**Kick-off: folding engine hoist crane, 2 t**

Garages and engine rebuilders need a mobile, hand-pumped hydraulic crane that lifts engines and gearboxes out of vehicles and then stores in a corner. One person works it. We plan 2,000 a year.

**Lifting**
- 2,000 kg at 0.95 m or more from the boom's hinge, boom level. 500 kg at 1.4 m or more. 1,500 and 1,000 kg ratings in between.
- With 2,000 kg the hook must reach from 0.8 m up to 2.1 m above the floor.
- It must not tip at any rated reach, with the load hanging plumb.
- At most 400 N on the pump handle and 100 to-and-fro strokes for a full lift.
- The handle must turn through at least 150° in plan, because the car often blocks one side.
- Let go of the lowering control and the load stops. Never faster than 0.15 m/s.
- It must refuse to lift more than 150% of 2,000 kg.
- The frame takes 150% of each rating without permanent set, and lasts 10,000 full-load lifts.

**Size**
- Open: 2.0 x 1.4 m at most; the handle may swing outside this.
- Folded: 1.3 x 1.0 m at most, still rolling on its own wheels, with no lifting of the base by hand.
- The front 900 mm of the legs must pass under a 150 mm gap. An 800 mm pallet must enter at least 500 mm between them.
- 180 kg at most.

**Conditions:** unheated, damp workshops with oil on the floor. EN 1494 applies.

**Cost:** 650 euros ex works, with no large tooling bill.

**Shop:** we have machining, welding, painting, sheet and tube work, grinding, presses and a hydraulic test bench. Suppliers cover castings, forgings, mouldings, heat treatment, plating, springs, seals and standard parts.

**Design reasoning**

**What the load does to the crane**

1. **The hook stays behind the front axles.** The longest reach is 1,609 mm from the boom pivot. As the boom swings, the hook comes at most 1,366 mm ahead of the crane's datum, and the front axles stand at 1,378 mm. By the drawn sizes, a plumb load therefore always lies inside the wheelbase. The margin is only 12 mm, but longer legs would add mass.

2. **2 t at the short reach governs most of the frame.** Its arm is 1,084 mm. Each front wheel then takes about 6.4 kN of the load. With the hook right down, each castor takes 687 kg plus its share of the crane, so I buy 800 kg castors.

**Getting the hook both low and high**

3. **A ram close to the pivot.** The rod pushes 395 mm from the pivot. With the boom level, the force is 19.6 kN x 1,084 / 375 = 57 kN, rising to about 60 kN near the top. A ram at twice that distance would need half the force but a 1,200 mm stroke, in a space of about 590 mm with the boom down. It does not fit.

4. **A boom carried above its pivot.** A 90 mm boom hinged on its own centreline would hit the mast head about 25° below level. An elbow holds the boom's underside 137 mm above the pivot, and the boom swings from 67° below level to 32° above.

5. **A telescoping boom with four pinned reaches.** The holes are 175 mm apart. The tubes still overlap by 418 mm at full reach, so the overlap carries the bending and the 16 mm pin only stops sliding.

**Strength at the price**

6. **S355 stock tube, not high-strength steel.** At the front of the rod lugs the 90 x 90 x 6 boom sees 19.6 kN x 588 mm / 50.3 cm³ = 229 MPa, or 344 MPa at 150%. An 80 x 80 x 6 tube would see 450 MPa at 150% and need a costlier steel. Stronger steel would not improve the fatigue life of the welds either. The price target decides for S355, and mass pays for it.

7. **A mast with stays.** The mast is 100 x 60 x 8. Above the stays it sees about 210 MPa, with the boom some 20° below level. Near the ram brackets the full moment is 17.7 kN·m. The mast alone would reach 336 MPa there, and yield at 150%. Two 10 mm stays in a V share this load.

**Low legs that fold**

8. **Hinged legs.** Fixed legs would need about 1.75 x 1.24 m in storage, even with the boom down. Each leg turns on a bolt between two 8 mm cheeks and is locked by a 16 mm pin 194 mm ahead. The pin takes 6.4 x 1,451 / 194 = 48 kN, which is 119 MPa in double shear, so it is 42CrMo4.

9. **A step down in the leg.** The tray's floor is at 64 mm and its castor deck at 166 mm, so that 125 mm castors fit under a low frame. The stub (90 x 50 x 8, 213 MPa at the lock hole) lies on the floor. The leg tube (90 x 50 x 6, 207 MPa) runs 25 mm lower, with its top at 129 mm. Two fish plates bridge the joint.

10. **Storage wheels on pedals.** With the legs up, the base would fall forward. Two 60 mm wheels are trodden down 12° past plumb, where they carry the base at its working height and the lock holes stay in line. In use they hang 14 mm clear of the floor.

**One person's arm against 480 bar**

11. **Two 14 mm plungers, one each side of the rocker's pivot.** Both strokes deliver. A double stroke moves 2 x 154 mm² x 32 mm = 9.9 cm³, and the 40 mm bore with its 600 mm stroke takes 754 cm³, so a full lift needs 77. At mid-grip the hand gives 48 MPa x 154 mm² x 32 / 683 = 346 N, plus friction. One plunger of double area would need about 690 N. The lever sees 344 MPa at 400 N, hence 42CrMo4.

12. **The reservoir stiffens the ram.** It is a 70 mm sleeve around the pressure tube, clamped by the top nut. It holds 1,668 mm² x 484 mm = 807 cm³ above the strainers. The rod is 35 mm thick against buckling, which is not yet enough.

13. **A swivelling pump.** Block, pump and cylinder turn 170° on the ram foot.

14. **Separate valves.** A load ball keeps the load off the overload valve, which opens at 530 bar. The release ball is pushed open by a sprung lever, and a flow spool ahead of it limits the speed.

**Making 2,000 a year without large tooling**

- Mast, boom, extension, leg tubes: sawn stock tube, with plain mitres where needed; boom and extension drilled in jigs.
- Cheeks, lugs, stays, fish plates: laser-cut in a few thicknesses, with holes wider than the plate.
- Tray: laser-cut 6 mm plate, four bends of generous radius.
- Weldments: MAG in jigs, then powder coated; 1 mm play a side between the legs and their cheeks.
- Valve block: C45 flat bar, straight drillings with plugged ends.
- Pressure tube: honed cylinder tube. Rod: ground, hard-chromed shafting.
- Ram foot, top nut, piston, wheels: turned C45.
- Bought: forged hook, castors, needle bearings, seals, balls, knobs, clips, the lever's ball lock pin, grips, fasteners.

**Order of assembly**

1. Weld and coat frame, boom and legs.
2. Build the valve block with foot, pumps and valves.
3. Screw in the pressure tube, set the reservoir over it, then insert rod, top nut and piston together. Tighten the nut to 200 Nm.
4. Fit the rocker; fill, bleed and set the overload valve.
5. Fit legs, lock pins, storage wheels, castors and push bar.
6. Bolt in the ram, then boom pivot and rod end.
7. Slide in and pin the extension; hang the yoke and hook.
8. Tie on the lanyards; proof-load.

**Check against the brief**

- Reach: met, 1,084 mm with 2 t (950 asked), 1,259 mm with 1,500 kg, 1,434 mm with 1,000 kg and 1,609 mm with 500 kg (1,400 asked).
- Hook range with 2 t: met, about 680 to 2,335 mm against 800 to 2,100 mm.
- Tipping: met for a plumb load, by 12 mm. Bending under load may use that up, but the mast alone, 29 kg some 1,500 mm behind the front axles, balances 500 kg up to 86 mm ahead of them.
- Handle force: estimated 370 N with friction, to be tested.
- Strokes: met with the 40 mm bore, 77 of the 100 allowed. The larger bore needs more, so this is open until its size is settled.
- Handle swing: met with the boom raised, 170° for the 150° needed. Missed with the boom right down, when boom and hook hang across the handle's path. A bolt would tie the lever to one side of them, so an 8 mm ball lock pin holds it: pulled out by hand, it lets the lever be refitted on their other side. That is still not one free swing. Question to the buyer: will refitting do? If not, the pump must move clear of the boom.
- Lowering: estimated 0.09 m/s at 2 t and 0.13 m/s at the longest reach; speed and stopping to be tested.
- Overload: met by calculation, at most 135% of 2 t at the worst boom angle, where 150% is the limit. The valve senses ram force only, so it does not enforce the three lower ratings. At full reach, boom level, it still lifts 66.6 x 375 / 1,609 = 15.5 kN. The boom then sees 15.5 x 1,113 / 50.3 = 343 MPa and the extension 15.5 x 652 / 29.3 = 345 MPa, at worst about 353 MPa some 15° below level, which is only just short of yielding. A valve set 1% high would use that up, so 66.6 kN must be the top of the valve's tolerance, and a pull at that limit must show whether both tubes stay straight. Each front wheel takes 8 kN at most, against 9.6 kN at 150% of 2 t.
- 150% load: missed in the strict sense. The main sections stay below 355 MPa, but small spots at weld ends yield. I estimate up to 0.6 mm of set at the front wheels after the first proof load. The plates at those ends must grow until calculation shows no yielding. The ram's buckling margin at full stroke is also thin, an estimated 1.08 at 150%. That is 1.6 at rated load against the usual 2.5, so rod and bore must grow, the overload valve be set lower to keep the ram's limit at 66.6 kN, and strokes and oil be worked out again. With the hook right down, 150% of 2 t puts over 1,000 kg on each 800 kg castor, so the supplier has to confirm that they bear it standing still, or I buy heavier ones.
- 10,000 lifts: to be tested; the same weld ends limit life.
- Open size: met, about 1,810 x 1,235 mm (at most 2,000 x 1,400) with the boom right up, when its tail reaches furthest back.
- Folded size: met, about 1,100 x 800 mm (at most 1,300 x 1,000) with the lever pointing ahead.
- Rolling and folding without lifting: met by the storage wheels; pedal effort to be tested.
- Leg height: met, 129 mm over the front 1,060 mm; the gap is 150 mm and the length 900 mm.
- Pallet: met, it enters 640 mm, more than the 500 mm required.
- Mass: missed, an estimated 188 kg, to which the larger ram and plates will add. The stout S355 sections cause it. Question to the buyer: may it stay above 180 kg, or is thinner, high-strength tube worth its price? Such tube stresses the welds more, so it would first have to last the 10,000 lifts on test.
- Damp and oil: most outer pieces are coated, plated or blackened, but the plungers and the release pin are bare steel; to be tested.
- EN 1494: to be tested.
- Cost: not costed, so the 650 euros stay open until parts and hours are priced for 2,000 a year. S355 stock tube, laser blanks and bought standard parts serve it.

The model below still lacks the larger ram, its lower overload setting and the larger plates at the weld ends. These and the castors hold up its release, and so do the costing and the buyer's answers on the mass and the handle.

design.py (build123d, millimetres) builds the pieces and their assembly, and ends with product, the parts list, where each made piece names the folder of its shop programs. Its other words: bodies: what moves as one, the first standing still; joins: how the copies of a body hold; joints: a tree, each at 0 in the pose drawn; stops: copies that meet at the end of a range; loops: pins that close a linkage; followers: pushed along until they touch; rolls: how it runs on the floor; springs: their two ends; cables: drawn only; order: each copy with the way it comes from, and how far; show: about six seconds of the product at work; along: threaded on before the wire is fixed; carries: the load of its use; yearly: how many are made in a year; spec: the ratings, loads, sizes and flows of such a product. Part 1 of 3:

FILE: design.py
"""Folding 2 t workshop crane with a swivelling twin-piston hand pump."""
from math import acos, atan2, cos, degrees, pi, radians, sin, sqrt, tan
from types import SimpleNamespace as Sizes

from build123d import *


# Stock sections
MAST = Sizes(type="box", w=60, h=100, wall=8, r=10)
CROSS = Sizes(type="box", w=140, h=70, wall=6, r=9)
LEG = Sizes(type="box", w=50, h=90, wall=6, r=9)  # also the wheel housings
STUB = Sizes(type="box", w=LEG.w, h=LEG.h, wall=8, r=10)  # also the elbow
BOOM = Sizes(type="box", w=90, h=90, wall=6, r=9)
EXTENSION = Sizes(type="box", w=75, h=75, wall=5, r=7)
BAR = Sizes(type="tube", d=28, wall=2)
SLEEVE = Sizes(type="tube", d=40, wall=5.5)
BARREL = Sizes(type="tube", d=50, wall=5)  # the ram's pressure tube: hydraulic cylinder tube, sold honed to H8
TANK = Sizes(type="tube", d=70, wall=1)
SOCKET = Sizes(type="tube", d=28, wall=2.5)
LEVER = Sizes(type="tube", d=22, wall=3)
THIN, PLATE, THICK = 4, 8, 10
HOLE = {6: 6.5, 8: 8.5, 10: 11, 12: 12.5, 16: 16.5, 20: 20.5}  # for bolts and pins
PLAY = 1  # a side, between coated pieces
PIVOT_HOLE, SLACK = {16: 22, 20: 25}, 0.4  # each pivot turns on a sleeve that its bolt clamps, SLACK short of the gap

# Base and mast
TRAY_T, TRAY_R, TRAY_W = 6, 12, 550
FLOOR, DECK = 64, 166  # top faces of the tray
TRAY_FRONT, FRONT_LIP = 200, 12
DECK_REAR, REAR_LIP, LIP_ANGLE = -244, 17, 60
LEAN, MAST_X, MAST_L = 7.5, -61, 1650  # MAST_X: the rear face at the tray's floor
CROSS_X, NOTCH_W = 95, MAST.w + 1
STAY_ANGLE, STAY_FOOT, STAY_TOP, STAY_TIP = 51, (120, 272), (510, 630), 8
RIB_Y, RIB_REAR, RIB_HEEL, RIB_TOE = 120, (-180, 25), -100, 8  # under the deck, they tie the stays to the cheeks
HEAD_Z, HEAD_R = (1542, 1838), 18
BRACKET_REAR, BRACKET_ANGLE, BRACKET_R = 12, 39, 22
BAR_AT, BAR_L, SLEEVE_L = 1155, 794, 80
EYE_W, EYE_H, EYE_D = 16, 12, 8
CASTOR_AT, CASTOR_BOLTS = (-193, 222), (60, 80)  # top plate 80 x 105 with the 60 x 80 bolt pattern of EN 12532
CASTOR_D, CASTOR_TRAIL, CASTOR_T = 125, 30, 4
STORE_AT, STORE_D, STORE_LUG_TOP = (265, 168, 74), 60, 85  # pivot of a storage wheel's arm
STORE_ARM, ARM_R, PEDAL_L, PEDAL_ANGLE = 45, 14, 80, 70  # trodden down, the wheels carry the empty base and free the lock pins
STORE_UP, STORE_PAST, WAVE_GAP = 48, 12, 0.6  # the arm swings from ahead of plumb to past it

# Legs; lengths run along the leg from its pivot
SPLAY, TRACK, TIP_X, LEG_L, LEG_Z = 17.5, 1170, 1310, 1386, 84
LEG_PIVOT_Z = FLOOR + LEG.h / 2 + 0.2
DROP = LEG_PIVOT_Z - LEG_Z
LOCK_AT, STORE_HOLE = (194, -10), 80
STUB_L, STUB_HEEL = 290, 15
LEG_STOP_Z, LEG_STOP_H = 47, 20  # between the cheeks, it stops the folded leg in line with the storage hole
SCARF = 35  # the slanted butt weld of stub and leg
CHEEK_TOP, CHEEK_CREST, CHEEK_NOSE = 100, (-18, 42), (230, 38)
FISH_X, FISH_TOP = (238, 435), (42, 17)
HOUSING_L, HOUSING_NOSE, AXLE_X = 138, 42, 68
WHEEL_D, WHEEL_W = 120, 37
WHEEL_BEARING = Sizes(bore=20, outer=26, length=30)  # drawn-cup needle bearing HK 2030 to ISO 3245, greased
WHEEL_BORE = WHEEL_BEARING.outer - 0.02  # N6, as the bearing asks
AXLE_AT = (AXLE_X, WHEEL_D / 2 - LEG_Z)
BUSH_L = LEG.w - 2 * LEG.wall - SLACK
PIN_D, STUD_D, STUD_L = 16, 10, 14
CHEEK_GAP = LEG.w + 2 * PLAY
CHEEK_GRIP = CHEEK_GAP + 2 * PLATE
CLIP_AT, CLIP_HOLE, LOCK_PIN_L = (CHEEK_GRIP + 2.5, BOOM.w + 2.5), 3.5, 102

# Boom; x and z from its pivot
PIVOT, RAM_FOOT, RAM_EYE = Vector(-252, 0, 1792), Vector(45, 0, 600), Vector(130, 0, 1892)
BOOM_X, BOOM_Z, BOOM_L = 15, 182, 942
ELBOW_ANGLE, ELBOW_TAIL = 60, 47
ELBOW_L = (BOOM_Z - BOOM.h / 2) / sin(radians(ELBOW_ANGLE))
PIVOT_BUSH_D, PIVOT_BUSH_L = 35, MAST.w - 1.5
LUG_LOW, LUG_FRONT = 77, 496
BOOM_PIN_X, EXTENSION_L, FIRST_HOLE, HOLE_PITCH = 742, 1100, 203, 175
REACH_HOLES = [(FIRST_HOLE + k * HOLE_PITCH, 0) for k in range(4)]  # for 500, 1000, 1500 and 2000 kg
YOKE_AT = (1070, -16)  # on the extension
YOKE_W, YOKE_TOP, YOKE_DROP, BRIDGE_T = 40, 22, 83, 20  # 2 t on the hook bends the bridge with 225 MPa
YOKE_GAP = EXTENSION.w + 2 * PLAY
YOKE_PIN_L, YOKE_THREAD = 150, 34
HOOK_TURN, HOOK_SHANK, HOOK_HOLE, LATCH_AT = -40, 16, 17, (-14, 0, -13)
HOOK_PIN_Z, HOOK_TOP = BRIDGE_T + 18.5, BRIDGE_T + 24  # a pin through its nut keeps the turning hook from unscrewing

# Ram; heights from the underside of the valve block
SWIVEL = -40
FOOT_D, FOOT_LOW, FOOT_TOP = 55, 22, 40
SPIGOT_D, SPIGOT_L, KEEPER_D, KEEPER_Z = 14, 15, 6, 6
KEEPER_GROOVE = (9.6, FOOT_TOP + KEEPER_Z - 3.25, 6.5)  # diameter, start, width
SWIVEL_RANGE = (-100, 70)  # short of the mast at every height of the boom
SWIVEL_STOP = Sizes(d=8, length=16, out=6, radius=19, angle=135, track=10)  # a dowel under the block runs in a track in the foot
BLOCK_W, BLOCK_Y, BLOCK_H, BLOCK_CORNER = 90, (-42, 102), 40, 15
BORE, ROD_D, STROKE = BARREL.d - 2 * BARREL.wall, 35, 600
FINE, WASHER_T = 1.5, 1.5  # pitch of the hydraulic threads; copper sealing washers
SEAT_Z, RELIEF_W = 26, 4  # floor of the pressure tube's socket
TUBE_SEAL = (40, 46, 2)  # groove in that floor for an O-ring, which needs no preload
GASKET_D, GASKET_DEEP = (65, 71), 5  # groove for the reservoir's copper ring
TANK_Z, NUT_Z, FILLER_Z, FILLER_D = BLOCK_H - GASKET_DEEP + WASHER_T, 672, 534, 12
TANK_LEAD, TANK_LEAD_ANGLE = 2, 15  # lead-in for the top nut's O-ring, at the angle of ISO 3601-2
NUT_SKIRT, NUT_ROOF, NUT_CAP, NUT_H, NUT_AF = 16, 6, 16, 52, 46
NUT_BORE, PISTON_D, GUIDE_W = ROD_D + 0.2, BORE - 0.2, 6  # guide rings keep steel off steel
NUT_SEAL, ROD_GUIDE, ROD_SEAL = (64, -9, 3.3), (38, 37, 6.2), (40, 28, 4)  # grooves: diameter, start, width
WIPER, WIPER_MOUTH = (41, 46, 3.2), 38.5
NUT_GAP = 2  # over the pressure tube's end: the top nut clamps the reservoir, which stiffens the ram against buckling
BARREL_L = NUT_Z + NUT_ROOF - NUT_GAP - SEAT_Z
PISTON_L = BARREL_L + NUT_GAP - STROKE
PISTON_BOSS, PISTON_GUIDE, PISTON_SEAL, PISTON_STUD = (16, 8), (37, 11, 6.2), (32, 21, 7.5), (16, 20)
ROD_TAP, ROD_CORE = (PISTON_STUD[0], 24), (14, 30)  # diameter, depth
BARREL_THREADS, BARREL_AF, VENT_D = (16, 22), 46, 2
LEAD_IN, LEAD_DEEP, BARREL_MOUTH = 4, 0.45, 42.4  # for the seals, in the tube's mouth and on the rod's inner end
RAM_SHUT, ROD_END, LUG_GAP = 880, 22, ROD_D + 2 * PLAY
ROD_L = RAM_SHUT - FOOT_TOP - SEAT_Z - PISTON_L

# Pump: a plunger on each side of the rocker's pivot, so that both strokes deliver
PUMP_X, PUMP_Y, PUMP_SWING, PUMP_POSE = 30, 62, 30, 17.5
ROCKER_ARM = 32  # the rocker's pins swing to both sides of the plungers' axes, so the links push nearly straight
PLUNGER_D, PLUNGER_SEAL, PLUNGER_HEAD = 14, (10.7, 9, 4), 7
PUMP_THREAD, PUMP_H, PORT_DEEP, PORT_TAP, SCREW_IN = 22, 34.5, 15, 12.5, 10
PUMP_BORE, PUMP_MOUTH, TONGUE = PLUNGER_D + 0.03, 16, 9  # TONGUE: how far the flats reach below the plunger's pin
HEX_AF, PUMP_HEX, NECK = 30, 10, 3
ROCKER_Z, ROCKER_RISE, ROCKER_LOW, LINK_L, LINK_W, LINK_HOLE = 125, 27, 11, 24, 16, 8.2
POST_D, POST_TOP, POST_SLOT = 22, 9, (PLATE + 0.8, 21)
LARGE_PIN, SMALL_PIN, DOWEL_PLAY, DOWEL_GRIP = 6, 4, 0.2, 0.02
POST_FOOT = Sizes(d=18, length=14, pin=LARGE_PIN, pin_at=7)  # a pinned spigot, which keeps the slot in line
SOCKET_X, SOCKET_PIN, LEVER_L = (-45, 35), -25, 783

# Valves
# Both pumps deliver into one line. It feeds the overload valve, and the ram through the load ball, so no load rests on the overload valve.
OIL_Z, OIL_HOLE, GALLERY_Y, GALLERY_D, THROAT = 14, 4, 85, 9, 4
INLET_BALL, OUTLET_BALL, LOAD_BALL, RELEASE_BALL, ADJUSTER_BALL = 8, 11, 6, 8, 10
BALL_LIFT, PLUG_L, PLUG_THREAD = 1.5, 8, (14, FINE, 11)
CHECK_STEPS = [(12.5, 27), (9.5, 51), (7, 92)]  # drill and depth; each step is a ball's seat
LOAD_AT, LOAD_SEAT = (8.5, 10.5), 19.5
CAGE = Sizes(d=10, pitch=1, length=13.5, nose=2, bore=7, roof=10.5, slot=(2, 4))
OVERLOAD_Y, OVERLOAD_STEPS = LOAD_AT[1], [(18.5, PORT_DEEP), (8, 22), (2.5, 34)]
OVERLOAD_THREAD, OVERLOAD_HEX, OVERLOAD_L, OVERLOAD_BORE, ADJUSTER = 20, 18, 58, (14.5, 43), (10, 30)
POPPET_D, POPPET_L = 14, 21

# Lowering: from the ram through the flow spool, past the release ball and the pin's needle, to the reservoir
RELEASE_Y, RELEASE_Z, RELEASE_SEAT = -16, 11, 17
SPOOL_BORE, SPOOL_GROOVE = 10, (12.5, 29, 5)
SPOOL = Sizes(d=SPOOL_BORE - 0.03, length=28.5, cup=(6, 25), jet=1.5, port=2.5, travel=3.5)  # about 0.1 m/s at the hook under any load
SPRING_POCKET, SPRING_WASHER, PIN_MOUTH, PIN_GUIDE, PIN_END = (17, 4), (8.4, 16, 1.6), 9.5, (8.03, 22), 3
RELEASE_PIN_D, RELEASE_PIN_L, RELEASE_PIN_SEAL, RELEASE_PIN_CLIP = 8, 50, (5.55, 17, 2), (6, 45, 0.75)
NEEDLE = [(THROAT - 0.03, 0), (THROAT - 0.03, 1.5), (3.7, 3.3), (3.2, 3.8), (3.2, 9.5), (4.1, 10)]  # diameter, z: land to creep, taper to meter, neck
RELEASE_AT, RELEASE_HUB, RELEASE_T, RELEASE_SWING = (66, 30), 8, 6, 15
CLEVIS_D, CLEVIS_SLOT = 15, (RELEASE_T + 0.6, RELEASE_HUB + 0.05)
CLEVIS_FOOT = Sizes(d=12, length=10, pin=5, pin_at=5)
RELEASE_STEM, RELEASE_W = [(0, 66), (36, 137), (36, 250)], 8  # its cranked centre line, from the pivot
INLET_SPRING = Sizes(wire=0.4, outer=5.2, coils=12, preload=2)
OUTLET_SPRING = Sizes(wire=0.8, outer=8, coils=6, preload=2.5)
LOAD_SPRING = Sizes(wire=0.4, outer=5.2, coils=4, preload=2)
RELEASE_SPRING = Sizes(wire=0.9, outer=7.6, coils=8, preload=3)
RETURN_SPRING = Sizes(wire=2, outer=16, coils=4, preload=5.5)  # 10 N at the grip before the valve opens
OVERLOAD_SPRING = Sizes(wire=2.5, outer=13.5, coils=10, preload=8.7, fitted=37)  # 260 N on the seat: opens at 530 bar

# Cross drillings of the block: mouth, way, thread (diameter, pitch, depth), steps
CROSS_PORTS = [
    *[((s * PUMP_X, BLOCK_Y[1], OIL_Z), (0, -1, 0), PLUG_THREAD, CHECK_STEPS) for s in (1, -1)],  # check valves
    ((BLOCK_W / 2, GALLERY_Y, OIL_Z), (-1, 0, 0), (10, 1, 13), [(GALLERY_D, BLOCK_W / 2 + PUMP_X)]),  # joins both outlets
    ((LOAD_AT[0], BLOCK_Y[1], OIL_Z), (0, -1, 0), (10, 1, 10), [(GALLERY_D, BLOCK_Y[1] - GALLERY_Y), (7, BLOCK_Y[1] - LOAD_AT[1])]),  # on to the load ball
    ((BLOCK_W / 2, OVERLOAD_Y, OIL_Z), (-1, 0, 0), (OVERLOAD_THREAD, FINE, PORT_TAP), OVERLOAD_STEPS),
]
DOWELS = {  # mouth, way, diameter, length in the block
    "Swivel pin": ((-BLOCK_W / 2, 0, KEEPER_Z), (1, 0, 0), KEEPER_D, 40),
    "Post pin": ((0, BLOCK_Y[1], BLOCK_H - POST_FOOT.pin_at), (0, -1, 0), POST_FOOT.pin, 60),
    "Clevis pin": ((BLOCK_W / 2 - CLEVIS_FOOT.pin_at, BLOCK_Y[0], RELEASE_AT[1]), (0, 1, 0), CLEVIS_FOOT.pin, 36),
    "Stop pin": (tuple(Vector(SWIVEL_STOP.radius, 0).rotate(Axis.Z, SWIVEL_STOP.angle)), (0, 0, 1), SWIVEL_STOP.d, SWIVEL_STOP.length - SWIVEL_STOP.out),
}
PUMP_HOLES = [(PUMP_X, PUMP_Y), (-PUMP_X, PUMP_Y)]
SUCTION_HOLES, RETURN_HOLE, RAM_HOLE = [(27.5, 10), (-27.5, 10)], (24.5, RELEASE_Y), (-13.5, -10.5)
STRAINER_L, STRAINER_IN = 12, 8  # low, so that they stay under oil with the ram right out

UP = (Align.CENTER, Align.CENTER, Align.MIN)
DOWN = (Align.CENTER, Align.CENTER, Align.MAX)
CUT = Mode.SUBTRACT
X, Y, Z = (1, 0, 0), (0, 1, 0), (0, 0, 1)


def slope(angle):
    return tan(radians(angle))


def polar(length, angle):
    return Vector(length * cos(radians(angle)), length * sin(radians(angle)))


def point(d):
    """Length of a 118 degree drill point."""
    return d / 2 / slope(59)


def seat(steps, k):
    """Depth of the edge at which step k narrows into the next."""
    return steps[k][1] + point(steps[k][0] - steps[k + 1][0])


def perch(ball, ring):
    """From a ball's centre to the ring on which it sits."""
    return sqrt(ball**2 - ring**2) / 2


def inside(spring):
    return spring.outer - 2 * spring.wire


def mast_rear(z):
    return MAST_X - (z - FLOOR) * slope(LEAN)


def plunger_pin(angle):
    """Height of a plunger's pin when its side of the rocker is raised by angle."""
    arm = polar(ROCKER_ARM, angle)
    return ROCKER_Z + arm.Y - sqrt(LINK_L**2 - (PUMP_X - arm.X) ** 2)


def boom_angle(ram):
    """Lift of the boom from level at a ram length."""
    a, b = (RAM_FOOT - PIVOT).length, (RAM_EYE - PIVOT).length
    return degrees(acos((a * a + b * b - ram * ram) / (2 * a * b))) - (RAM_FOOT - PIVOT).get_angle(RAM_EYE - PIVOT)


LEG_PIVOT = Vector(TIP_X, TRACK / 2, LEG_PIVOT_Z) - polar(LEG_L, SPLAY)
CROSS_L = 2 * (LEG_PIVOT.Y + (CROSS_X - LEG_PIVOT.X) * slope(SPLAY) - CHEEK_GRIP / 2 / cos(radians(SPLAY)))
NOTCH_X = [mast_rear(z) + MAST.h / cos(radians(LEAN)) - CROSS_X for z in (FLOOR, FLOOR + CROSS.h - CROSS.wall - 1)]
LEG_START = STUB_L + DROP * slope(SCARF)
TANK_BORE = TANK.d - 2 * TANK.wall
TANK_MOUTH = TANK_BORE + 2 * TANK_LEAD * slope(TANK_LEAD_ANGLE)
RAM_L = (RAM_EYE - RAM_FOOT).length
RAM_OUT = RAM_L - RAM_SHUT
PLUNGER_L = plunger_pin(-PUMP_SWING) - (BLOCK_H - PORT_DEEP)
OUTLET_Y = BLOCK_Y[1] - seat(CHECK_STEPS, 0) + perch(OUTLET_BALL, CHECK_STEPS[1][0])
INLET_Y = BLOCK_Y[1] - seat(CHECK_STEPS, 1) + perch(INLET_BALL, CHECK_STEPS[2][0])
LOAD_Z = LOAD_SEAT + perch(LOAD_BALL, THROAT)
RELEASE_X = RELEASE_SEAT - perch(RELEASE_BALL, THROAT)
RELEASE_ARM = RELEASE_AT[1] - RELEASE_Z
RELEASE_TRAVEL = 2 * RELEASE_ARM * slope(RELEASE_SWING / 2)
PIN_X = RELEASE_AT[0] + (RELEASE_ARM - PIN_END / 2) * slope(RELEASE_SWING / 2) - RELEASE_PIN_L  # its tip, 0.8 clear of the ball
SPOOL_X = PLUG_L - BLOCK_W / 2
SPOOL_PORT = sum(SPOOL_GROOVE[1:]) - PLUG_L - SPOOL.travel + SPOOL.port / 2
TRACK_ENDS = [SWIVEL_STOP.angle + SWIVEL + end - s * degrees((SWIVEL_STOP.track - SWIVEL_STOP.d) / 2 / SWIVEL_STOP.radius) for end, s in zip(SWIVEL_RANGE, (-1, 1))]
POPPET_X = BLOCK_W / 2 - seat(OVERLOAD_STEPS, 1) - (OVERLOAD_STEPS[2][0] - 1) / 2 / slope(30)
INLET_SPRING.start = INLET_Y + perch(INLET_BALL, inside(INLET_SPRING))
INLET_SPRING.fitted = OUTLET_Y - perch(OUTLET_BALL, inside(INLET_SPRING)) - INLET_SPRING.start
OUTLET_SPRING.start = OUTLET_Y + perch(OUTLET_BALL, inside(OUTLET_SPRING))
OUTLET_SPRING.fitted = BLOCK_Y[1] - PLUG_L - OUTLET_SPRING.start
LOAD_SPRING.start = LOAD_Z + perch(LOAD_BALL, inside(LOAD_SPRING))
LOAD_SPRING.fitted = LOAD_SEAT + CAGE.roof - LOAD_SPRING.start
RETURN_SPRING.start = BLOCK_W / 2 - SPRING_POCKET[1]
RETURN_SPRING.fitted = PIN_X + RELEASE_PIN_CLIP[1] - SPRING_WASHER[2] - RETURN_SPRING.start
RELEASE_SPRING.start = SPOOL_X + SPOOL.length
RELEASE_SPRING.fitted = RELEASE_X - perch(RELEASE_BALL, inside(RELEASE_SPRING)) - RELEASE_SPRING.start
OVERLOAD_SPRING.start = POPPET_X + POPPET_L
CLEVIS_L = RELEASE_AT[0] - BLOCK_W / 2


# Features that many pieces share
def tube(section, start, end, first=(0, 0), last=(0, 0)):
    """Stock tube along x; first and last are the saw's (mitre, bevel) at its ends."""
    with BuildPart() as p:
        with BuildSketch(Plane.YZ.offset(start - 100)):
            if section.type == "box":
                RectangleRounded(section.w, section.h, section.r)
                RectangleRounded(section.w - 2 * section.wall, section.h - 2 * section.wall, section.r - section.wall, mode=CUT)
            else:
                Circle(section.d / 2)
                Circle(section.d / 2 - section.wall, mode=CUT)
        extrude(amount=end - start + 200)
        for x, (mitre, bevel), keep in ((start, first, Keep.TOP), (end, last, Keep.BOTTOM)):
            split(bisect_by=Plane((x, 0, 0), z_dir=(1, -slope(mitre), -slope(bevel))), keep=keep)
    return p.part


def turned(*profile):
    """A solid of revolution about z, from (diameter, z) corners in rising order."""
    with BuildPart() as p:
        with BuildSketch(Plane.XZ):
            Polygon((0, profile[0][1]), *[(d / 2, z) for d, z in profile if d], (0, profile[-1][1]), align=None)
        revolve(axis=Axis.Z)
    return p.part


def ring(bore, outer, length, z=0):
    with BuildPart() as p:
        with BuildSketch(Plane.XY.offset(z)):
            Circle(outer / 2)
            Circle(bore / 2, mode=CUT)
        extrude(amount=length)
    return p.part


def hexagon(across, length, z=0):
    with BuildPart() as p:
        with BuildSketch(Plane.XY.offset(z)):
            RegularPolygon(across / 2, 6, major_radius=False)
        extrude(amount=length)
    return p.part


def plate(thickness, corners, holes=()):
    """A cut plate about z = 0, from corners (x, y, radius) and holes (x, y, diameter)."""
    with BuildPart() as p:
        with BuildSketch() as s:
            with BuildLine():
                Polyline(*[c[:2] for c in corners], close=True)
            make_face()
            for x, y, radius in corners:
                if radius:
                    fillet(s.vertices().sort_by_distance((x, y, 0))[0], radius)
            for x, y, d in holes:
                with Locations((x, y)):
                    Circle(d / 2, mode=CUT)
        extrude(amount=thickness / 2, both=True)
    return p.part


def cross_holes(d, *places):
    """Holes right through along y, at (x, z)."""
    with Locations(*[(x, 0, z) for x, z in places]):
        Cylinder(d / 2, 200, rotation=(90, 0, 0), mode=CUT)


def drilled(mouth, way, d, depth, flat=False):
    """A blind hole with the drill's point."""
    add(Plane(mouth, z_dir=way) * turned((d, 0), (d, depth), *[(0, depth + point(d))] * (not flat)), mode=CUT)

def groove(seal, outer):
    d, start, width = seal
    add(ring(min(d, outer), max(d, outer), width, start), mode=CUT)


def male_end(d, length, core):
    """Corners of a threaded end below z = 0: chamfer, thread, relief."""
    return (d - 2, -length), (d, 1 - length), (d, -NECK), (core, -NECK), (core, 0)

# Frame
def make_tray():
    """One bent plate: front lip, floor, leaning web, castor deck, rear lip."""
    half, mid = TRAY_T / 2, TRAY_R + TRAY_T / 2
    web = [Vector(mast_rear(z) - half / cos(radians(LEAN)), z) for z in (FLOOR - half, DECK - half)]
    reach = mid * slope(LIP_ANGLE / 2)
    rear = Vector(DECK_REAR - reach, DECK - half)
    front = Vector(TRAY_FRONT - half, FLOOR - half)
    with BuildPart() as p:
        with BuildSketch(Plane.XZ):
            with BuildLine():
                FilletPolyline(front - (0, mid + FRONT_LIP), front, *web, rear, rear - polar(reach + REAR_LIP, LIP_ANGLE), radius=mid)
            trace(line_width=TRAY_T)
        extrude(amount=TRAY_W / 2, both=True)
        with BuildSketch(Plane.XZ):  # the bend is cut away under the mast's heel
            centre = Vector(web[0].X + mid * slope(45 - LEAN / 2), FLOOR + TRAY_R)
            Polygon(centre, centre + polar(40, 180 + LEAN), centre + polar(40, 270), align=None)
        extrude(amount=NOTCH_W / 2, both=True, mode=CUT)
        with Locations(*[(CASTOR_AT[0], s * CASTOR_AT[1], DECK) for s in (1, -1)]), GridLocations(*CASTOR_BOLTS, 2, 2):
            Hole(HOLE[10] / 2, TRAY_T)
    return p.part


def make_cross_member():
    with BuildPart() as p:
        add(tube(CROSS, -CROSS_L / 2, CROSS_L / 2, (-SPLAY, 0), (SPLAY, 0)))
        for x, top in zip(NOTCH_X, (0, CROSS.h / 2)):  # a stepped notch takes the leaning mast
            with Locations((0, x, top)):
                Box(NOTCH_W, CROSS.w, CROSS.h, align=(Align.CENTER, Align.MAX, Align.MAX), mode=CUT)
    return p.part


def make_cheek(outer):
    """Carries a leg: pivot hole, lock hole for work, and lock hole for storage."""
    face = CHEEK_GRIP / 2 if outer else PLATE - CHEEK_GRIP / 2

    def web(z):
        return (mast_rear(z) - LEG_PIVOT.X + face * sin(radians(SPLAY))) / cos(radians(SPLAY)), z - LEG_PIVOT_Z

    low = FLOOR - LEG_PIVOT_Z
    corners = [(web(FLOOR)[0] + TRAY_R, low, 0), (CHEEK_NOSE[0], low, 0), (*CHEEK_NOSE, 5), (CHEEK_CREST[1], CHEEK_TOP, 80),
               (CHEEK_CREST[0] - 18 * (not outer), CHEEK_TOP, 30), (*web(DECK - 4), 0), (*web(FLOOR + TRAY_R), 0)]
    return plate(PLATE, corners, [(0, 0, HOLE[16]), (*LOCK_AT, HOLE[16]), (0, STORE_HOLE, HOLE[16])])


def make_deck_rib():
    """Fits under the deck and behind the web; its toe follows the bend round under the floor."""
    def web(z):
        return mast_rear(z) - TRAY_T / cos(radians(LEAN)), z

    (rear, tail), top, low = RIB_REAR, DECK - TRAY_T, FLOOR - TRAY_T
    toe = web(low)[0] + 2 * TRAY_R
    return plate(THICK, [(*web(top - TRAY_R), 0), (*web(low), TRAY_R + TRAY_T), (toe, low, 0), (toe, low - RIB_TOE, 3), (RIB_HEEL, low - RIB_TOE, 20),
                         (rear, top - tail, 10), (rear, top, 0), (web(top)[0] - TRAY_R, top, 0)])


def make_leg_stop():
    return plate(PLATE, [(x * LEG_STOP_H / 2, y * CHEEK_GAP / 2, 0) for x, y in ((-1, -1), (1, -1), (1, 1), (-1, 1))])


def make_wheel_lug():
    """The washer on the storage wheel's axle meets an edge of the notch at each end of the arm's swing."""
    x, _, z = STORE_AT
    root, lip, washer = CROSS_X + CROSS.w / 2, TRAY_FRONT + 0.5, WASHER[12][1] / 2

    def beside(angle, along, off, radius=4):
        corner = Vector(x, z) + polar(along, angle - 90) + polar(off, angle)
        return corner.X, corner.Y, radius

    near, far = STORE_ARM - washer - 5, STORE_ARM + 8
    corners = [(root, FLOOR, 0), (lip, FLOOR, 0), (lip, FLOOR - 20, 0), beside(-STORE_PAST, far, -washer), beside(-STORE_PAST, near, -washer),
               beside(STORE_UP, near, washer), beside(STORE_UP, far, washer), beside(STORE_UP, far, 2 * washer), (x + 12, z + 24, 25),
               (x - 35, STORE_LUG_TOP, 30), (root, STORE_LUG_TOP, 0)]
    return plate(PLATE, corners, [(x, z, HOLE[12])])


def make_wheel_arm():
    """x runs from the pivot to the axle; the other limb is the pedal."""
    end, tip = STORE_ARM + ARM_R, [polar(PEDAL_L, PEDAL_ANGLE + turn) for turn in (-5, 5)]
    corners = [(-ARM_R - 10, -ARM_R, 12), (end, -ARM_R, 12), (end, ARM_R, 12), (ARM_R + 4, ARM_R, 10), *[(t.X, t.Y, 5) for t in tip]]
    return plate(PLATE, corners, [(0, 0, HOLE[12]), (STORE_ARM, 0, HOLE[12])])


def make_mast():
    return tube(MAST, 0, MAST_L, (0, LEAN))


def make_stay():
    """x runs out from the mast's corner, y up along the mast."""
    way = polar(1, STAY_ANGLE)

    def foot(r):
        behind = (r + MAST.r) * way.X - MAST.r + THICK / 2 * way.Y
        return r, (DECK - FLOOR) / cos(radians(LEAN)) + behind * slope(LEAN), 0

    return plate(THICK, [foot(STAY_FOOT[0]), foot(STAY_FOOT[1]), (STAY_TIP, STAY_TOP[1], 0), (0, STAY_TOP[1], 0), (0, STAY_TOP[0], 0)])


def make_ram_bracket():
    """x runs forward from the mast's back, y up along the mast."""
    eye = (RAM_FOOT - (MAST_X, 0, FLOOR)).rotate(Axis.Y, LEAN)
    nose, top = eye.X + BRACKET_R / slope(BRACKET_ANGLE / 2), eye.Z + BRACKET_R
    corners = [(BRACKET_REAR, top - (nose - BRACKET_REAR) * slope(BRACKET_ANGLE), 10), (nose, top, BRACKET_R), (BRACKET_REAR, top, 10)]
    return plate(THICK, corners, [(eye.X, eye.Z, HOLE[20])])


def make_head_cheek():
    def corner(z, ahead):
        return mast_rear(z) + ahead - PIVOT.X, z - PIVOT.Z, HEAD_R

    low, high = HEAD_Z
    return plate(THICK, [corner(low, 0), corner(low, MAST.h), corner(high, MAST.h), corner(high, 0)], [(0, 0, HOLE[20])])


def make_eye():
    """Holds a lanyard."""
    side, top = EYE_W / 2, EYE_H + EYE_W / 2
    return plate(THIN, [(-side, 0, 0), (side, 0, 0), (side, top, 6), (-side, top, 6)], [(0, EYE_H, EYE_D)])


def pierced(section, start, end, d, *places):
    with BuildPart() as p:
        add(tube(section, start, end))
        cross_holes(d, *places)
    return p.part


def make_bar_sleeve():
    return pierced(SLEEVE, -SLEEVE_L / 2, SLEEVE_L / 2, HOLE[6], (0, 0))


def make_push_bar():
    return pierced(BAR, -BAR_L / 2, BAR_L / 2, HOLE[6], (0, 0))


# Legs and wheels
def make_leg_stub():
    # The round heel turns clear of the tray and the leg stop
    r = LEG.h / 2
    with BuildPart() as p:
        add(tube(STUB, -r, STUB_L, last=(0, -SCARF)))
        with BuildSketch(Plane.XZ):
            Rectangle(r, r, align=Align.MAX)
            Circle(r, mode=CUT)
            Polygon((-r, STUB_HEEL), (-STUB_HEEL, r), (-r, r), align=None)
        extrude(amount=LEG.w, both=True, mode=CUT)
        cross_holes(PIVOT_HOLE[16], (0, 0))
        cross_holes(HOLE[16], (STORE_HOLE, 0), LOCK_AT)
    return p.part


def make_leg(side):
    return tube(LEG, LEG_START, LEG_L, (0, -SCARF), (side * SPLAY, 0))


def make_fish_plate():
    (rear, front), low = FISH_X, -DROP - LEG.h / 2
    return plate(THICK, [(rear, low + 30, 0), (rear + 14, low, 5), (front, low, 10), (front, FISH_TOP[1], 10), (rear, FISH_TOP[0], 0)])


def make_wheel_housing():
    with BuildPart() as p:
        add(tube(LEG, 0, HOUSING_L))
        with BuildSketch(Plane.XZ), Locations((HOUSING_L, LEG.h / 2)):
            Polygon((0, 0), (-HOUSING_NOSE, 0), (0, -HOUSING_NOSE), align=None)
        extrude(amount=LEG.w, both=True, mode=CUT)
        Box(HOUSING_L, LEG.w - 2 * LEG.wall, LEG.h, align=(Align.MIN, Align.CENTER, Align.MAX), mode=CUT)
        cross_holes(HOLE[12], AXLE_AT)
    return p.part


def make_wheel(d):
    with BuildPart() as p:
        Cylinder(d / 2, WHEEL_W)
        chamfer(p.edges().filter_by(GeomType.CIRCLE), 2)
        Hole(WHEEL_BORE / 2)
    return p.part


def make_axle_bush(d=WHEEL_BEARING.bore):
    # Clamped by the axle bolt, it is the needles' raceway
    return ring(HOLE[12], d, BUSH_L, -BUSH_L / 2)


def make_sleeve(bolt, gap):
    # Greased
    return ring(HOLE[bolt], PIVOT_HOLE[bolt] - 0.5, gap - SLACK, (SLACK - gap) / 2)


def make_lock_pin():
    """One pin for the legs and the extension, with a clip hole for each."""
    with BuildPart() as p:
        add(turned((PIN_D - 5, -LOCK_PIN_L), (PIN_D, 2.5 - LOCK_PIN_L), (PIN_D, 0), *stud(0)))
        cross_holes(CLIP_HOLE, *[(0, -z) for z in CLIP_AT])
    return p.part


def stud(z, way=1):
    """Corners of the threaded stud that takes a ball knob."""
    return [(d, way * (z + up)) for d, up in ((7.8, 0), (7.8, NECK), (STUD_D, NECK), (STUD_D, STUD_L - 1), (STUD_D - 2, STUD_L))][::way]


# Boom
def make_boom():
    return pierced(BOOM, BOOM_X, BOOM_X + BOOM_L, HOLE[16], (BOOM_PIN_X, 0))


def make_elbow():
    with BuildPart() as p:
        add(tube(STUB, -ELBOW_TAIL, ELBOW_L, last=(0, ELBOW_ANGLE - 90)))
        cross_holes(PIVOT_BUSH_D, (0, 0))
    return p.part


def make_pivot_bush():
    # Welded through the elbow
    return ring(PIVOT_HOLE[20], PIVOT_BUSH_D - 0.2, PIVOT_BUSH_L, -PIVOT_BUSH_L / 2)


def make_rod_lug():
    """Its rear edge meets the elbow's rounded corner."""
    face = STUB.h / 2 - STUB.r + sqrt(STUB.r**2 - (LUG_GAP / 2 - STUB.w / 2 + STUB.r) ** 2)

    def elbow(z):
        return z / slope(ELBOW_ANGLE) + face / sin(radians(ELBOW_ANGLE)), z, 0

    top, eye = BOOM_Z - BOOM.h / 2, RAM_EYE - PIVOT
    corners = [elbow(LUG_LOW), (LUG_FRONT - (top - LUG_LOW) / slope(ELBOW_ANGLE), LUG_LOW, 20), (LUG_FRONT, top, 0), elbow(top)]
    return plate(THICK, corners, [(eye.X, eye.Z, HOLE[20])])


def make_extension():
    with BuildPart() as p:
        add(pierced(EXTENSION, 0, EXTENSION_L, HOLE[16], *REACH_HOLES))
        cross_holes(PIVOT_HOLE[16], YOKE_AT)
    return p.part


def make_yoke_strap():
    side = YOKE_W / 2
    return plate(PLATE, [(-side, -YOKE_DROP, 0), (side, -YOKE_DROP, 0), (side, YOKE_TOP, 8), (-side, YOKE_TOP, 8)], [(0, 0, HOLE[16])])


def make_yoke_bridge():
    with BuildPart() as p:
        Box(YOKE_W, YOKE_GAP, BRIDGE_T)
        Hole(HOOK_HOLE / 2)
    return p.part


def make_yoke_pin():
    end = YOKE_PIN_L / 2
    return turned(*stud(end, -1), (PIN_D - 3, -end), (PIN_D, 1.5 - end), (PIN_D, end - 1.5), (PIN_D - 3, end), *stud(end))


# Ram
def make_ram_foot():
    """The valve block swivels on its spigot; a pin in the groove keeps it on."""
    top = FOOT_TOP + SPIGOT_L
    with BuildPart() as p:
        add(turned((FOOT_D - 4, -FOOT_LOW), (FOOT_D, 2 - FOOT_LOW), (FOOT_D, FOOT_TOP - 1), (FOOT_D - 2, FOOT_TOP),
                   (SPIGOT_D - 0.2, FOOT_TOP), (SPIGOT_D - 0.2, top - 1), (SPIGOT_D - 2.2, top)))
        groove(KEEPER_GROOVE, SPIGOT_D)
        with BuildSketch(Plane.XY.offset(FOOT_TOP)):
            SlotArc(CenterArc((0, 0), SWIVEL_STOP.radius, TRACK_ENDS[0], TRACK_ENDS[1] - TRACK_ENDS[0], mode=Mode.PRIVATE), SWIVEL_STOP.track)
        extrude(amount=-SWIVEL_STOP.out - 1, mode=CUT)
        cross_holes(PIVOT_HOLE[20], (0, 0))
    return p.part


def make_valve_block():
    (near, far), side = BLOCK_Y, BLOCK_W / 2
    with BuildPart() as p:
        with BuildSketch():
            Polygon((BLOCK_CORNER - side, near), (side, near), (side, far), (-side, far), (-side, near + BLOCK_CORNER), align=None)
        extrude(amount=BLOCK_H)
        add(ring(*GASKET_D, GASKET_DEEP, BLOCK_H - GASKET_DEEP), mode=CUT)
        add(turned((BARREL.d + 0.5, SEAT_Z), (BARREL.d + 0.5, SEAT_Z + RELIEF_W), (BARREL.d, SEAT_Z + RELIEF_W), (BARREL.d, BLOCK_H)), mode=CUT)
        drilled((0, 0, 0), (0, 0, 1), SPIGOT_D, SPIGOT_L + 1, flat=True)
        for x, y in PUMP_HOLES:
            drilled((x, y, BLOCK_H), (0, 0, -1), PUMP_THREAD - FINE, PORT_DEEP, flat=True)
            drilled((x, y, BLOCK_H), (0, 0, -1), PUMP_THREAD, PORT_TAP, flat=True)
        drilled((0, PUMP_Y, BLOCK_H), (0, 0, -1), POST_FOOT.d - 0.5, PORT_DEEP, flat=True)
        drilled((0, PUMP_Y, BLOCK_H), (0, 0, -1), POST_FOOT.d, POST_FOOT.length + 0.5, flat=True)
        add(ring(*TUBE_SEAL, SEAT_Z - TUBE_SEAL[2]), mode=CUT)
        for places, z in (([*PUMP_HOLES, *SUCTION_HOLES, LOAD_AT], OIL_Z), ([RETURN_HOLE, RAM_HOLE], RELEASE_Z)):
            for x, y in places:
                drilled((x, y, BLOCK_H), (0, 0, -1), OIL_HOLE, BLOCK_H - z)
        add(Pos(*LOAD_AT, LOAD_SEAT) * turned((CAGE.d - CAGE.pitch, 0), (CAGE.d - CAGE.pitch, CAGE.nose), (CAGE.d, CAGE.nose), (CAGE.d, CAGE.length)), mode=CUT)

        plug, pocket, core = Plane((-side, RELEASE_Y, RELEASE_Z), z_dir=X), Plane((side, RELEASE_Y, RELEASE_Z), z_dir=(-1, 0, 0)), PLUG_THREAD[0] - FINE
        for d, depth in (PLUG_THREAD[::2], (core, PLUG_THREAD[2] + 2 * FINE), (SPOOL_BORE, side + RELEASE_SEAT)):
            drilled(plug.origin, plug.z_dir, d, depth, flat=True)
        add(plug * ring(SPOOL_BORE, SPOOL_GROOVE[0], SPOOL_GROOVE[2], SPOOL_GROOVE[1]), mode=CUT)
        drilled(pocket.origin, pocket.z_dir, *SPRING_POCKET, flat=True)
        add(pocket * turned((PIN_MOUTH, SPRING_POCKET[1]), (0, SPRING_POCKET[1] + PIN_MOUTH / 2 / slope(30))), mode=CUT)
        for d, depth in (PIN_GUIDE, (THROAT, side - RELEASE_SEAT)):
            drilled(pocket.origin, pocket.z_dir, d, depth)
        drilled((side, RELEASE_Y, RELEASE_AT[1]), pocket.z_dir, CLEVIS_FOOT.d, CLEVIS_FOOT.length + 0.5, flat=True)

        for mouth, way, d, length in DOWELS.values():
            drilled(mouth, way, d - DOWEL_GRIP, length + 1)
        for mouth, way, thread, steps in CROSS_PORTS:
            for d, depth in steps:
                drilled(mouth, way, d, depth)
            if thread:
                drilled(mouth, way, thread[0], thread[2], flat=True)
    return p.part


def make_pressure_tube():
    """The flats take a spanner, and lead past the thread from the vent, which lies in the lead-in, clear of the seal."""
    with BuildPart() as p:
        add(ring(BORE, BARREL.d, BARREL_L))
        with Locations((0, 0, BARREL_L)):
            CounterSinkHole(BORE / 2, BORE / 2 + LEAD_DEEP, LEAD_IN, counter_sink_angle=2 * degrees(atan2(LEAD_DEEP, LEAD_IN)))
            CounterSinkHole(BORE / 2, BARREL_MOUTH / 2, LEAD_IN, counter_sink_angle=90)
        with Locations(*[(0, s * (BARREL_AF + BARREL.wall) / 2, BARREL_L) for s in (1, -1)]):
            Box(BARREL.d, BARREL.wall, BARREL_THREADS[1], align=DOWN, mode=CUT)
        cross_holes(VENT_D, (0, BARREL_L - LEAD_IN / 2))
    return p.part

def make_reservoir():
    with BuildPart() as p:
        add(tube(TANK, TANK_Z, NUT_Z))
        with Locations(Plane.YZ.offset(NUT_Z)):  # the cone leads the O-ring in; its edges are polished round
            CounterSinkHole(TANK_BORE / 2, TANK_MOUTH / 2, TANK_LEAD, counter_sink_angle=2 * TANK_LEAD_ANGLE)
        drilled((FILLER_Z, -TANK.d / 2, 0), (0, 1, 0), FILLER_D, 5, flat=True)
    return p.part

def make_top_nut():
    """Screws onto the pressure tube, clamps the reservoir on its gasket, guides the rod and stops the piston."""
    skirt = TANK_BORE - 0.7
    with BuildPart() as p:
        add(turned((skirt - 2, -NUT_SKIRT), (skirt, 2 - NUT_SKIRT), (skirt, 0), (TANK.d, 0), (TANK.d, NUT_CAP - 4), (TANK.d - 8, NUT_CAP)))
        add(hexagon(NUT_AF, NUT_H - NUT_CAP, NUT_CAP))
        Hole(NUT_BORE / 2)
        add(turned((BARREL.d, -NUT_SKIRT), (BARREL.d, NUT_ROOF - RELIEF_W), (BARREL.d + 0.5, NUT_ROOF - RELIEF_W), (BARREL.d + 0.5, NUT_ROOF)), mode=CUT)
        groove(NUT_SEAL, TANK.d)
        for seal in (ROD_GUIDE, ROD_SEAL, WIPER, (WIPER_MOUTH, WIPER[1], NUT_H - WIPER[1])):
            groove(seal, ROD_D)
    return p.part


def make_piston():
    # The boss keeps it off the oil holes and the ball cage when the ram is shut
    d, (boss, low), (thread, length) = PISTON_D, PISTON_BOSS, PISTON_STUD
    with BuildPart() as p:
        add(turned((boss, 0), (boss, low), (d - 2, low), (d, low + 1), (d, PISTON_L - 0.2), (d - 0.4, PISTON_L), (13, PISTON_L), (13, PISTON_L + 4),
                   (thread, PISTON_L + 4), (thread, PISTON_L + length - 1.5), (thread - 3, PISTON_L + length)))
        groove(PISTON_GUIDE, BORE)
        groove(PISTON_SEAL, BORE)
    return p.part


def make_rod():
    with BuildPart() as p:
        add(turned((ROD_D - 2 * LEAD_DEEP, 0), (ROD_D, LEAD_IN), (ROD_D, ROD_L + ROD_END)))
        drilled((0, 0, 0), Z, *ROD_CORE)
        drilled((0, 0, 0), Z, *ROD_TAP, flat=True)
        cross_holes(PIVOT_HOLE[20], (0, ROD_L))
    return p.part


# Pump
def make_pump_barrel():
    with BuildPart() as p:
        add(turned(*male_end(PUMP_THREAD, SCREW_IN + WASHER_T, PUMP_THREAD - 2.2), (26, 0), (26, PUMP_H - 1), (24, PUMP_H)))
        add(hexagon(HEX_AF, PUMP_HEX))
        with Locations((0, 0, PUMP_H)):  # the cone leads the seal in
            CounterSinkHole(PUMP_BORE / 2, PUMP_MOUTH / 2, counter_sink_angle=60)
    return p.part


def make_plunger():
    top = PLUNGER_L + PLUNGER_HEAD
    with BuildPart() as p:
        add(turned((PLUNGER_D - 2, 0), (PLUNGER_D, 1), (PLUNGER_D, top - 2.5), (PLUNGER_D - 5, top)))
        groove(PLUNGER_SEAL, PLUNGER_D)
        with Locations(*[(0, s * (PLATE + PLUNGER_D) / 2, PLUNGER_L - TONGUE) for s in (1, -1)]):
            Box(PLUNGER_D, PLUNGER_D, top, align=UP, mode=CUT)
        cross_holes(LINK_HOLE, (0, PLUNGER_L))
    return p.part


def make_fork(foot, d, pin_z, top, edge, slot, hole):
    """A post on a pinned spigot, with a slot (width, depth below the pin) and a cross hole."""
    spigot = foot.d - 0.05
    with BuildPart() as p:
        add(turned((spigot - 2, -foot.length), (spigot, 1 - foot.length), (spigot, 0), (d, 0), (d, pin_z + top - edge), (d - 2 * edge, pin_z + top)))
        with Locations((0, 0, pin_z - slot[1])):
            Box(d, slot[0], slot[1] + top, align=UP, mode=CUT)
        cross_holes(hole, (0, pin_z))
        cross_holes(foot.pin + DOWEL_PLAY, (0, -foot.pin_at))
    return p.part


def make_rocker_post():
    return make_fork(POST_FOOT, POST_D, ROCKER_Z - BLOCK_H, POST_TOP, 3, POST_SLOT, LINK_HOLE)


def make_rocker_web():
    side, top = ROCKER_ARM + ROCKER_LOW, ROCKER_RISE - SOCKET.d / 2
    corners = [(-side, -ROCKER_LOW, 10), (side, -ROCKER_LOW, 10), (side, top, 8), (-side, top, 0)]
    return plate(PLATE, corners, [(k * ROCKER_ARM, 0, LINK_HOLE) for k in (-1, 0, 1)])


def make_socket():
    return pierced(SOCKET, *SOCKET_X, HOLE[8], (SOCKET_PIN, 0))


def make_link():
    with BuildPart() as p:
        with BuildSketch():
            SlotCenterToCenter(LINK_L, LINK_W)
            with GridLocations(LINK_L, 0, 2, 1):
                Circle(LINK_HOLE / 2, mode=CUT)
        extrude(amount=THIN / 2, both=True)
    return p.part


def make_pump_lever():
    return pierced(LEVER, SOCKET_X[0], SOCKET_X[0] + LEVER_L, HOLE[8], (SOCKET_PIN, 0))


# Load check, dead-man release and overload valve
def make_ball_cage():
    # Screwed in over the load ball; the screwdriver's slot lets the oil through
    nose = CAGE.d - 1.2 * CAGE.pitch
    with BuildPart() as p:
        add(turned((nose, 0), (nose, CAGE.nose), (CAGE.d, CAGE.nose + CAGE.pitch), (CAGE.d, CAGE.length)))
        drilled((0, 0, 0), Z, CAGE.bore, CAGE.roof, flat=True)
        with Locations((0, 0, CAGE.length)):
            Box(CAGE.d, *CAGE.slot, align=DOWN, mode=CUT)
    return p.part


def make_flow_spool(d=SPOOL.d):
    # The drop across its jet pushes it against the spring, and its ports close on the groove's edge
    with BuildPart() as p:
        Cylinder(d / 2, SPOOL.length, align=UP)
        drilled((0, 0, 0), Z, *SPOOL.cup)
        Hole(SPOOL.jet / 2)
        cross_holes(SPOOL.port, (0, SPOOL_PORT))
    return p.part


def make_release_pin(needle=NEEDLE):
    # The needle stays in the throat after the ball has lifted, so the oil's push on the hand stays steady
    with BuildPart() as p:
        add(turned(*needle, (RELEASE_PIN_D, needle[-1][1] + 3), (RELEASE_PIN_D, RELEASE_PIN_L - 2.5), (PIN_END, RELEASE_PIN_L)))
        groove(RELEASE_PIN_SEAL, RELEASE_PIN_D)
        groove(RELEASE_PIN_CLIP, RELEASE_PIN_D)
    return p.part


def make_release_clevis():
    return make_fork(CLEVIS_FOOT, CLEVIS_D, CLEVIS_L, RELEASE_HUB, 1, CLEVIS_SLOT, LARGE_PIN)


def make_release_lever():
    """Its tail leans on the push pin. The two flats of its back meet the clevis's floor at the ends of its swing."""
    hub, half, radii = RELEASE_HUB, RELEASE_W / 2, (20, 20, 2)
    knee = polar(hub / cos(radians(RELEASE_SWING) / 2), 180 + RELEASE_SWING / 2)
    lower, tail = knee + polar(hub, 270 + RELEASE_SWING), [polar(r, 270 + RELEASE_SWING / 2) for r in (10, 31)]
    corners = [(knee.X, 14, 0), (knee.X, knee.Y, hub), (lower.X, lower.Y, 0), *[(t.X, t.Y, 2) for t in tail], (-9, -34, 2), (-7, -41, 2), (12, -36, 4), (hub, 10, 20), (half, 30, 0),
               *[(x + half, y, r) for (x, y), r in zip(RELEASE_STEM, radii)], *[(x - half, y, r) for (x, y), r in zip(RELEASE_STEM, radii)][::-1], (-half, 30, 0)]
    return plate(RELEASE_T, corners, [(0, 0, LARGE_PIN + 0.3)])


def make_overload_housing():
    low = SCREW_IN + WASHER_T
    with BuildPart() as p:
        add(turned(*male_end(OVERLOAD_THREAD, low, OVERLOAD_THREAD - 2.2), (28, 0), (28, OVERLOAD_L - 2), (24, OVERLOAD_L)))
        add(hexagon(HEX_AF, OVERLOAD_HEX))
        drilled((0, 0, -low), (0, 0, 1), OVERLOAD_BORE[0], OVERLOAD_BORE[1] + low)
        Hole(ADJUSTER[0] / 2)
    return p.part


def make_poppet():
    # The overload valve's cone
    return turned((1, 0), (6, 2.5 / slope(30)), (6, POPPET_L - 3), (POPPET_D, POPPET_L - 3), (POPPET_D, POPPET_L))


def make_spring(spring):
    # A valve's coil spring at its fitted length
    return ring(inside(spring), spring.outer, spring.fitted)


# Bought parts
SPANNER = {6: 10, 10: 16, 12: 18, 16: 24, 20: 30}
BOLT_HEAD = {6: 4, 10: 6.4, 12: 7.5, 16: 10, 20: 12.5}
LOCK_NUT = {6: (5.2, 7), 10: (8.4, 11.4), 12: (10.8, 14.4), 16: (14.8, 19.6), 20: (18, 24)}
WASHER = {10: (10.5, 20, 2), 12: (13, 24, 2.5), 16: (17, 30, 3), 20: (21, 37, 3)}
WIDE_WASHER = (13, 37, 3)
KNOB_D, KNOB_FLAT, GRIP_END, BACK_UP_T = 35, 15, 3, 1.2
LINK_GAP = POST_SLOT[0]
LINK_GRIP, POST_GRIP = LINK_GAP + 2 * THIN + 0.2, POST_D + 0.2
CLIP_WIRE = [(0, 21), (0, -33), (-15, -33), (-15, -20), (-6.5, -9.5), (-9.4, -1), (-9.2, 8), (-13, 22)]
HOOK_SPINE = [(0, -8, 18), (1, -18, 19), (10, -31, 22), (25, -45, 26), (35, -68, 28), (26, -94, 29), (0, -105, 28),
              (-25, -96, 25), (-37, -73, 19), (-41, -53, 13), (-43, -39, 7)]  # x, z, width


def make_bolt(d, length):
    with BuildPart() as p:
        add(hexagon(SPANNER[d], BOLT_HEAD[d]))
        Cylinder(d / 2, length, align=DOWN)
    return p.part


def make_lock_nut(d):
    body, height = LOCK_NUT[d]
    with BuildPart() as p:
        add(hexagon(SPANNER[d], body))
        add(turned((0.94 * SPANNER[d], body), (0.8 * SPANNER[d], height)))
        Hole(d / 2)
    return p.part


def make_castle_nut():
    with BuildPart() as p:
        add(hexagon(SPANNER[16], 13))
        Cylinder(11, 19, align=UP)
        Hole(HOOK_SHANK / 2)
        with Locations((0, 0, 13)), PolarLocations(0, 3, angular_range=180):
            Box(4.5, 30, 6, align=UP, mode=CUT)
    return p.part


def make_dome_nut():
    with BuildPart() as p:
        add(hexagon(SPANNER[10], 8))
        Cylinder(7.6, 20, align=UP)
        fillet(p.edges().sort_by(Axis.Z)[-1], 7.3)
        Cylinder(5, 12, align=UP, mode=CUT)
    return p.part


def make_socket_screw(d, length, key):
    """A set screw or a taper plug."""
    with BuildPart() as p:
        Cylinder(d / 2, length, align=DOWN)
        add(hexagon(key, 4, -4), mode=CUT)
    return p.part


def make_spring_pin(d, length):
    """As fitted, its slit shut."""
    return ring(0.6 * d, d, length)


def make_needle_bearing():
    """Its cup is a little oversize until it is pressed in."""
    return ring(WHEEL_BEARING.bore + 0.04, WHEEL_BEARING.outer + 0.03, WHEEL_BEARING.length, -WHEEL_BEARING.length / 2)


def make_dowel(name):
    """Tapped, so that it can be pulled from its blind hole."""
    d, length = DOWELS[name][2:]
    with BuildPart() as p:
        Cylinder(d / 2, length, align=DOWN)
        Cylinder(d / 2 - 1, d, align=DOWN, mode=CUT)
    return p.part


def make_tube_plug(section):
    bore = section.d - 2 * section.wall + 0.06
    return turned((bore - 2, -12), (bore, -10), (bore, 0), (section.d, 0), (section.d - 2, 3))


def make_pull_pin():
    """Holds the pump lever. Drawn with its sprung balls pressed in; past the socket they stand out and keep it there."""
    return turned((5, -38), (8, -36.5), (8, 0), (18, 0), (18, 18), (14, 20))


def make_clevis_pin(grip):
    return turned((8, -grip - 3), (8, -grip - 0.75), (6, -grip - 0.75), (6, -grip), (8, -grip), (8, 0), (12, 0), (12, 2.5))


def make_e_clip():
    with BuildPart() as p:
        add(ring(6, 12, 0.7))
        Box(6, 5, 2, align=(Align.MIN, Align.CENTER, Align.CENTER), mode=CUT)
    return p.part


def make_o_ring(bore, cord):
    return Torus((bore + cord) / 2, cord / 2)


def make_split_ring(bore, outer, length=BACK_UP_T):
    with BuildPart() as p:
        add(ring(bore, outer, length))
        Box(outer, 0.4, 2 * length, align=(Align.MIN, Align.CENTER, Align.CENTER), mode=CUT)
    return p.part


def make_lip_seal(*corners):
    """From (diameter, z) corners, with its lips drawn into what they press on."""
    with BuildPart() as p:
        with BuildSketch(Plane.XZ):
            Polygon(*[(d / 2, z) for d, z in corners], align=None)
        revolve(axis=Axis.Z)
    return p.part


def make_u_cup():
    root, top = PISTON_SEAL[0], PISTON_SEAL[2] - BACK_UP_T
    return make_lip_seal((root - 0.8, 0.6), (root + 1.6, 0.6), ((root + BORE) / 2, 3.5), (BORE - 1.6, 0.6), (BORE + 0.8, 0.6), (BORE - 0.1, top), (root + 0.1, top))


def make_wiper():
    return make_lip_seal((NUT_BORE, 0), (WIPER[0], 0), (WIPER[0], 3), (WIPER_MOUTH - 0.5, 3), (ROD_D + 1, NUT_H - WIPER[1]), (ROD_D - 0.6, NUT_H - WIPER[1]))


def make_knob():
    with BuildPart() as p:
        with Locations((0, 0, KNOB_FLAT)):
            Sphere(KNOB_D / 2)
        split(bisect_by=Plane.XY)
        Cylinder(STUD_D / 2, STUD_L + 4, align=UP, mode=CUT)
    return p.part


def make_r_clip():
    """The straight leg passes through the lock pin; the waved one springs over it and presses on it."""
    with BuildPart() as p:
        with BuildLine():
            FilletPolyline(*CLIP_WIRE, radius=6)
        with BuildSketch(Plane(CLIP_WIRE[0], z_dir=Y)):
            Circle(1.5)
        sweep()
    return p.part


def make_grip(bore, outer, length):
    with BuildPart() as p:
        Cylinder(outer / 2, length, align=DOWN)
        fillet(p.edges().sort_by(Axis.Z)[-1], 3)
        add(turned((bore - 0.4, -length), (bore - 0.4, -GRIP_END), (4, -GRIP_END), (4, 0)), mode=CUT)
    return p.part
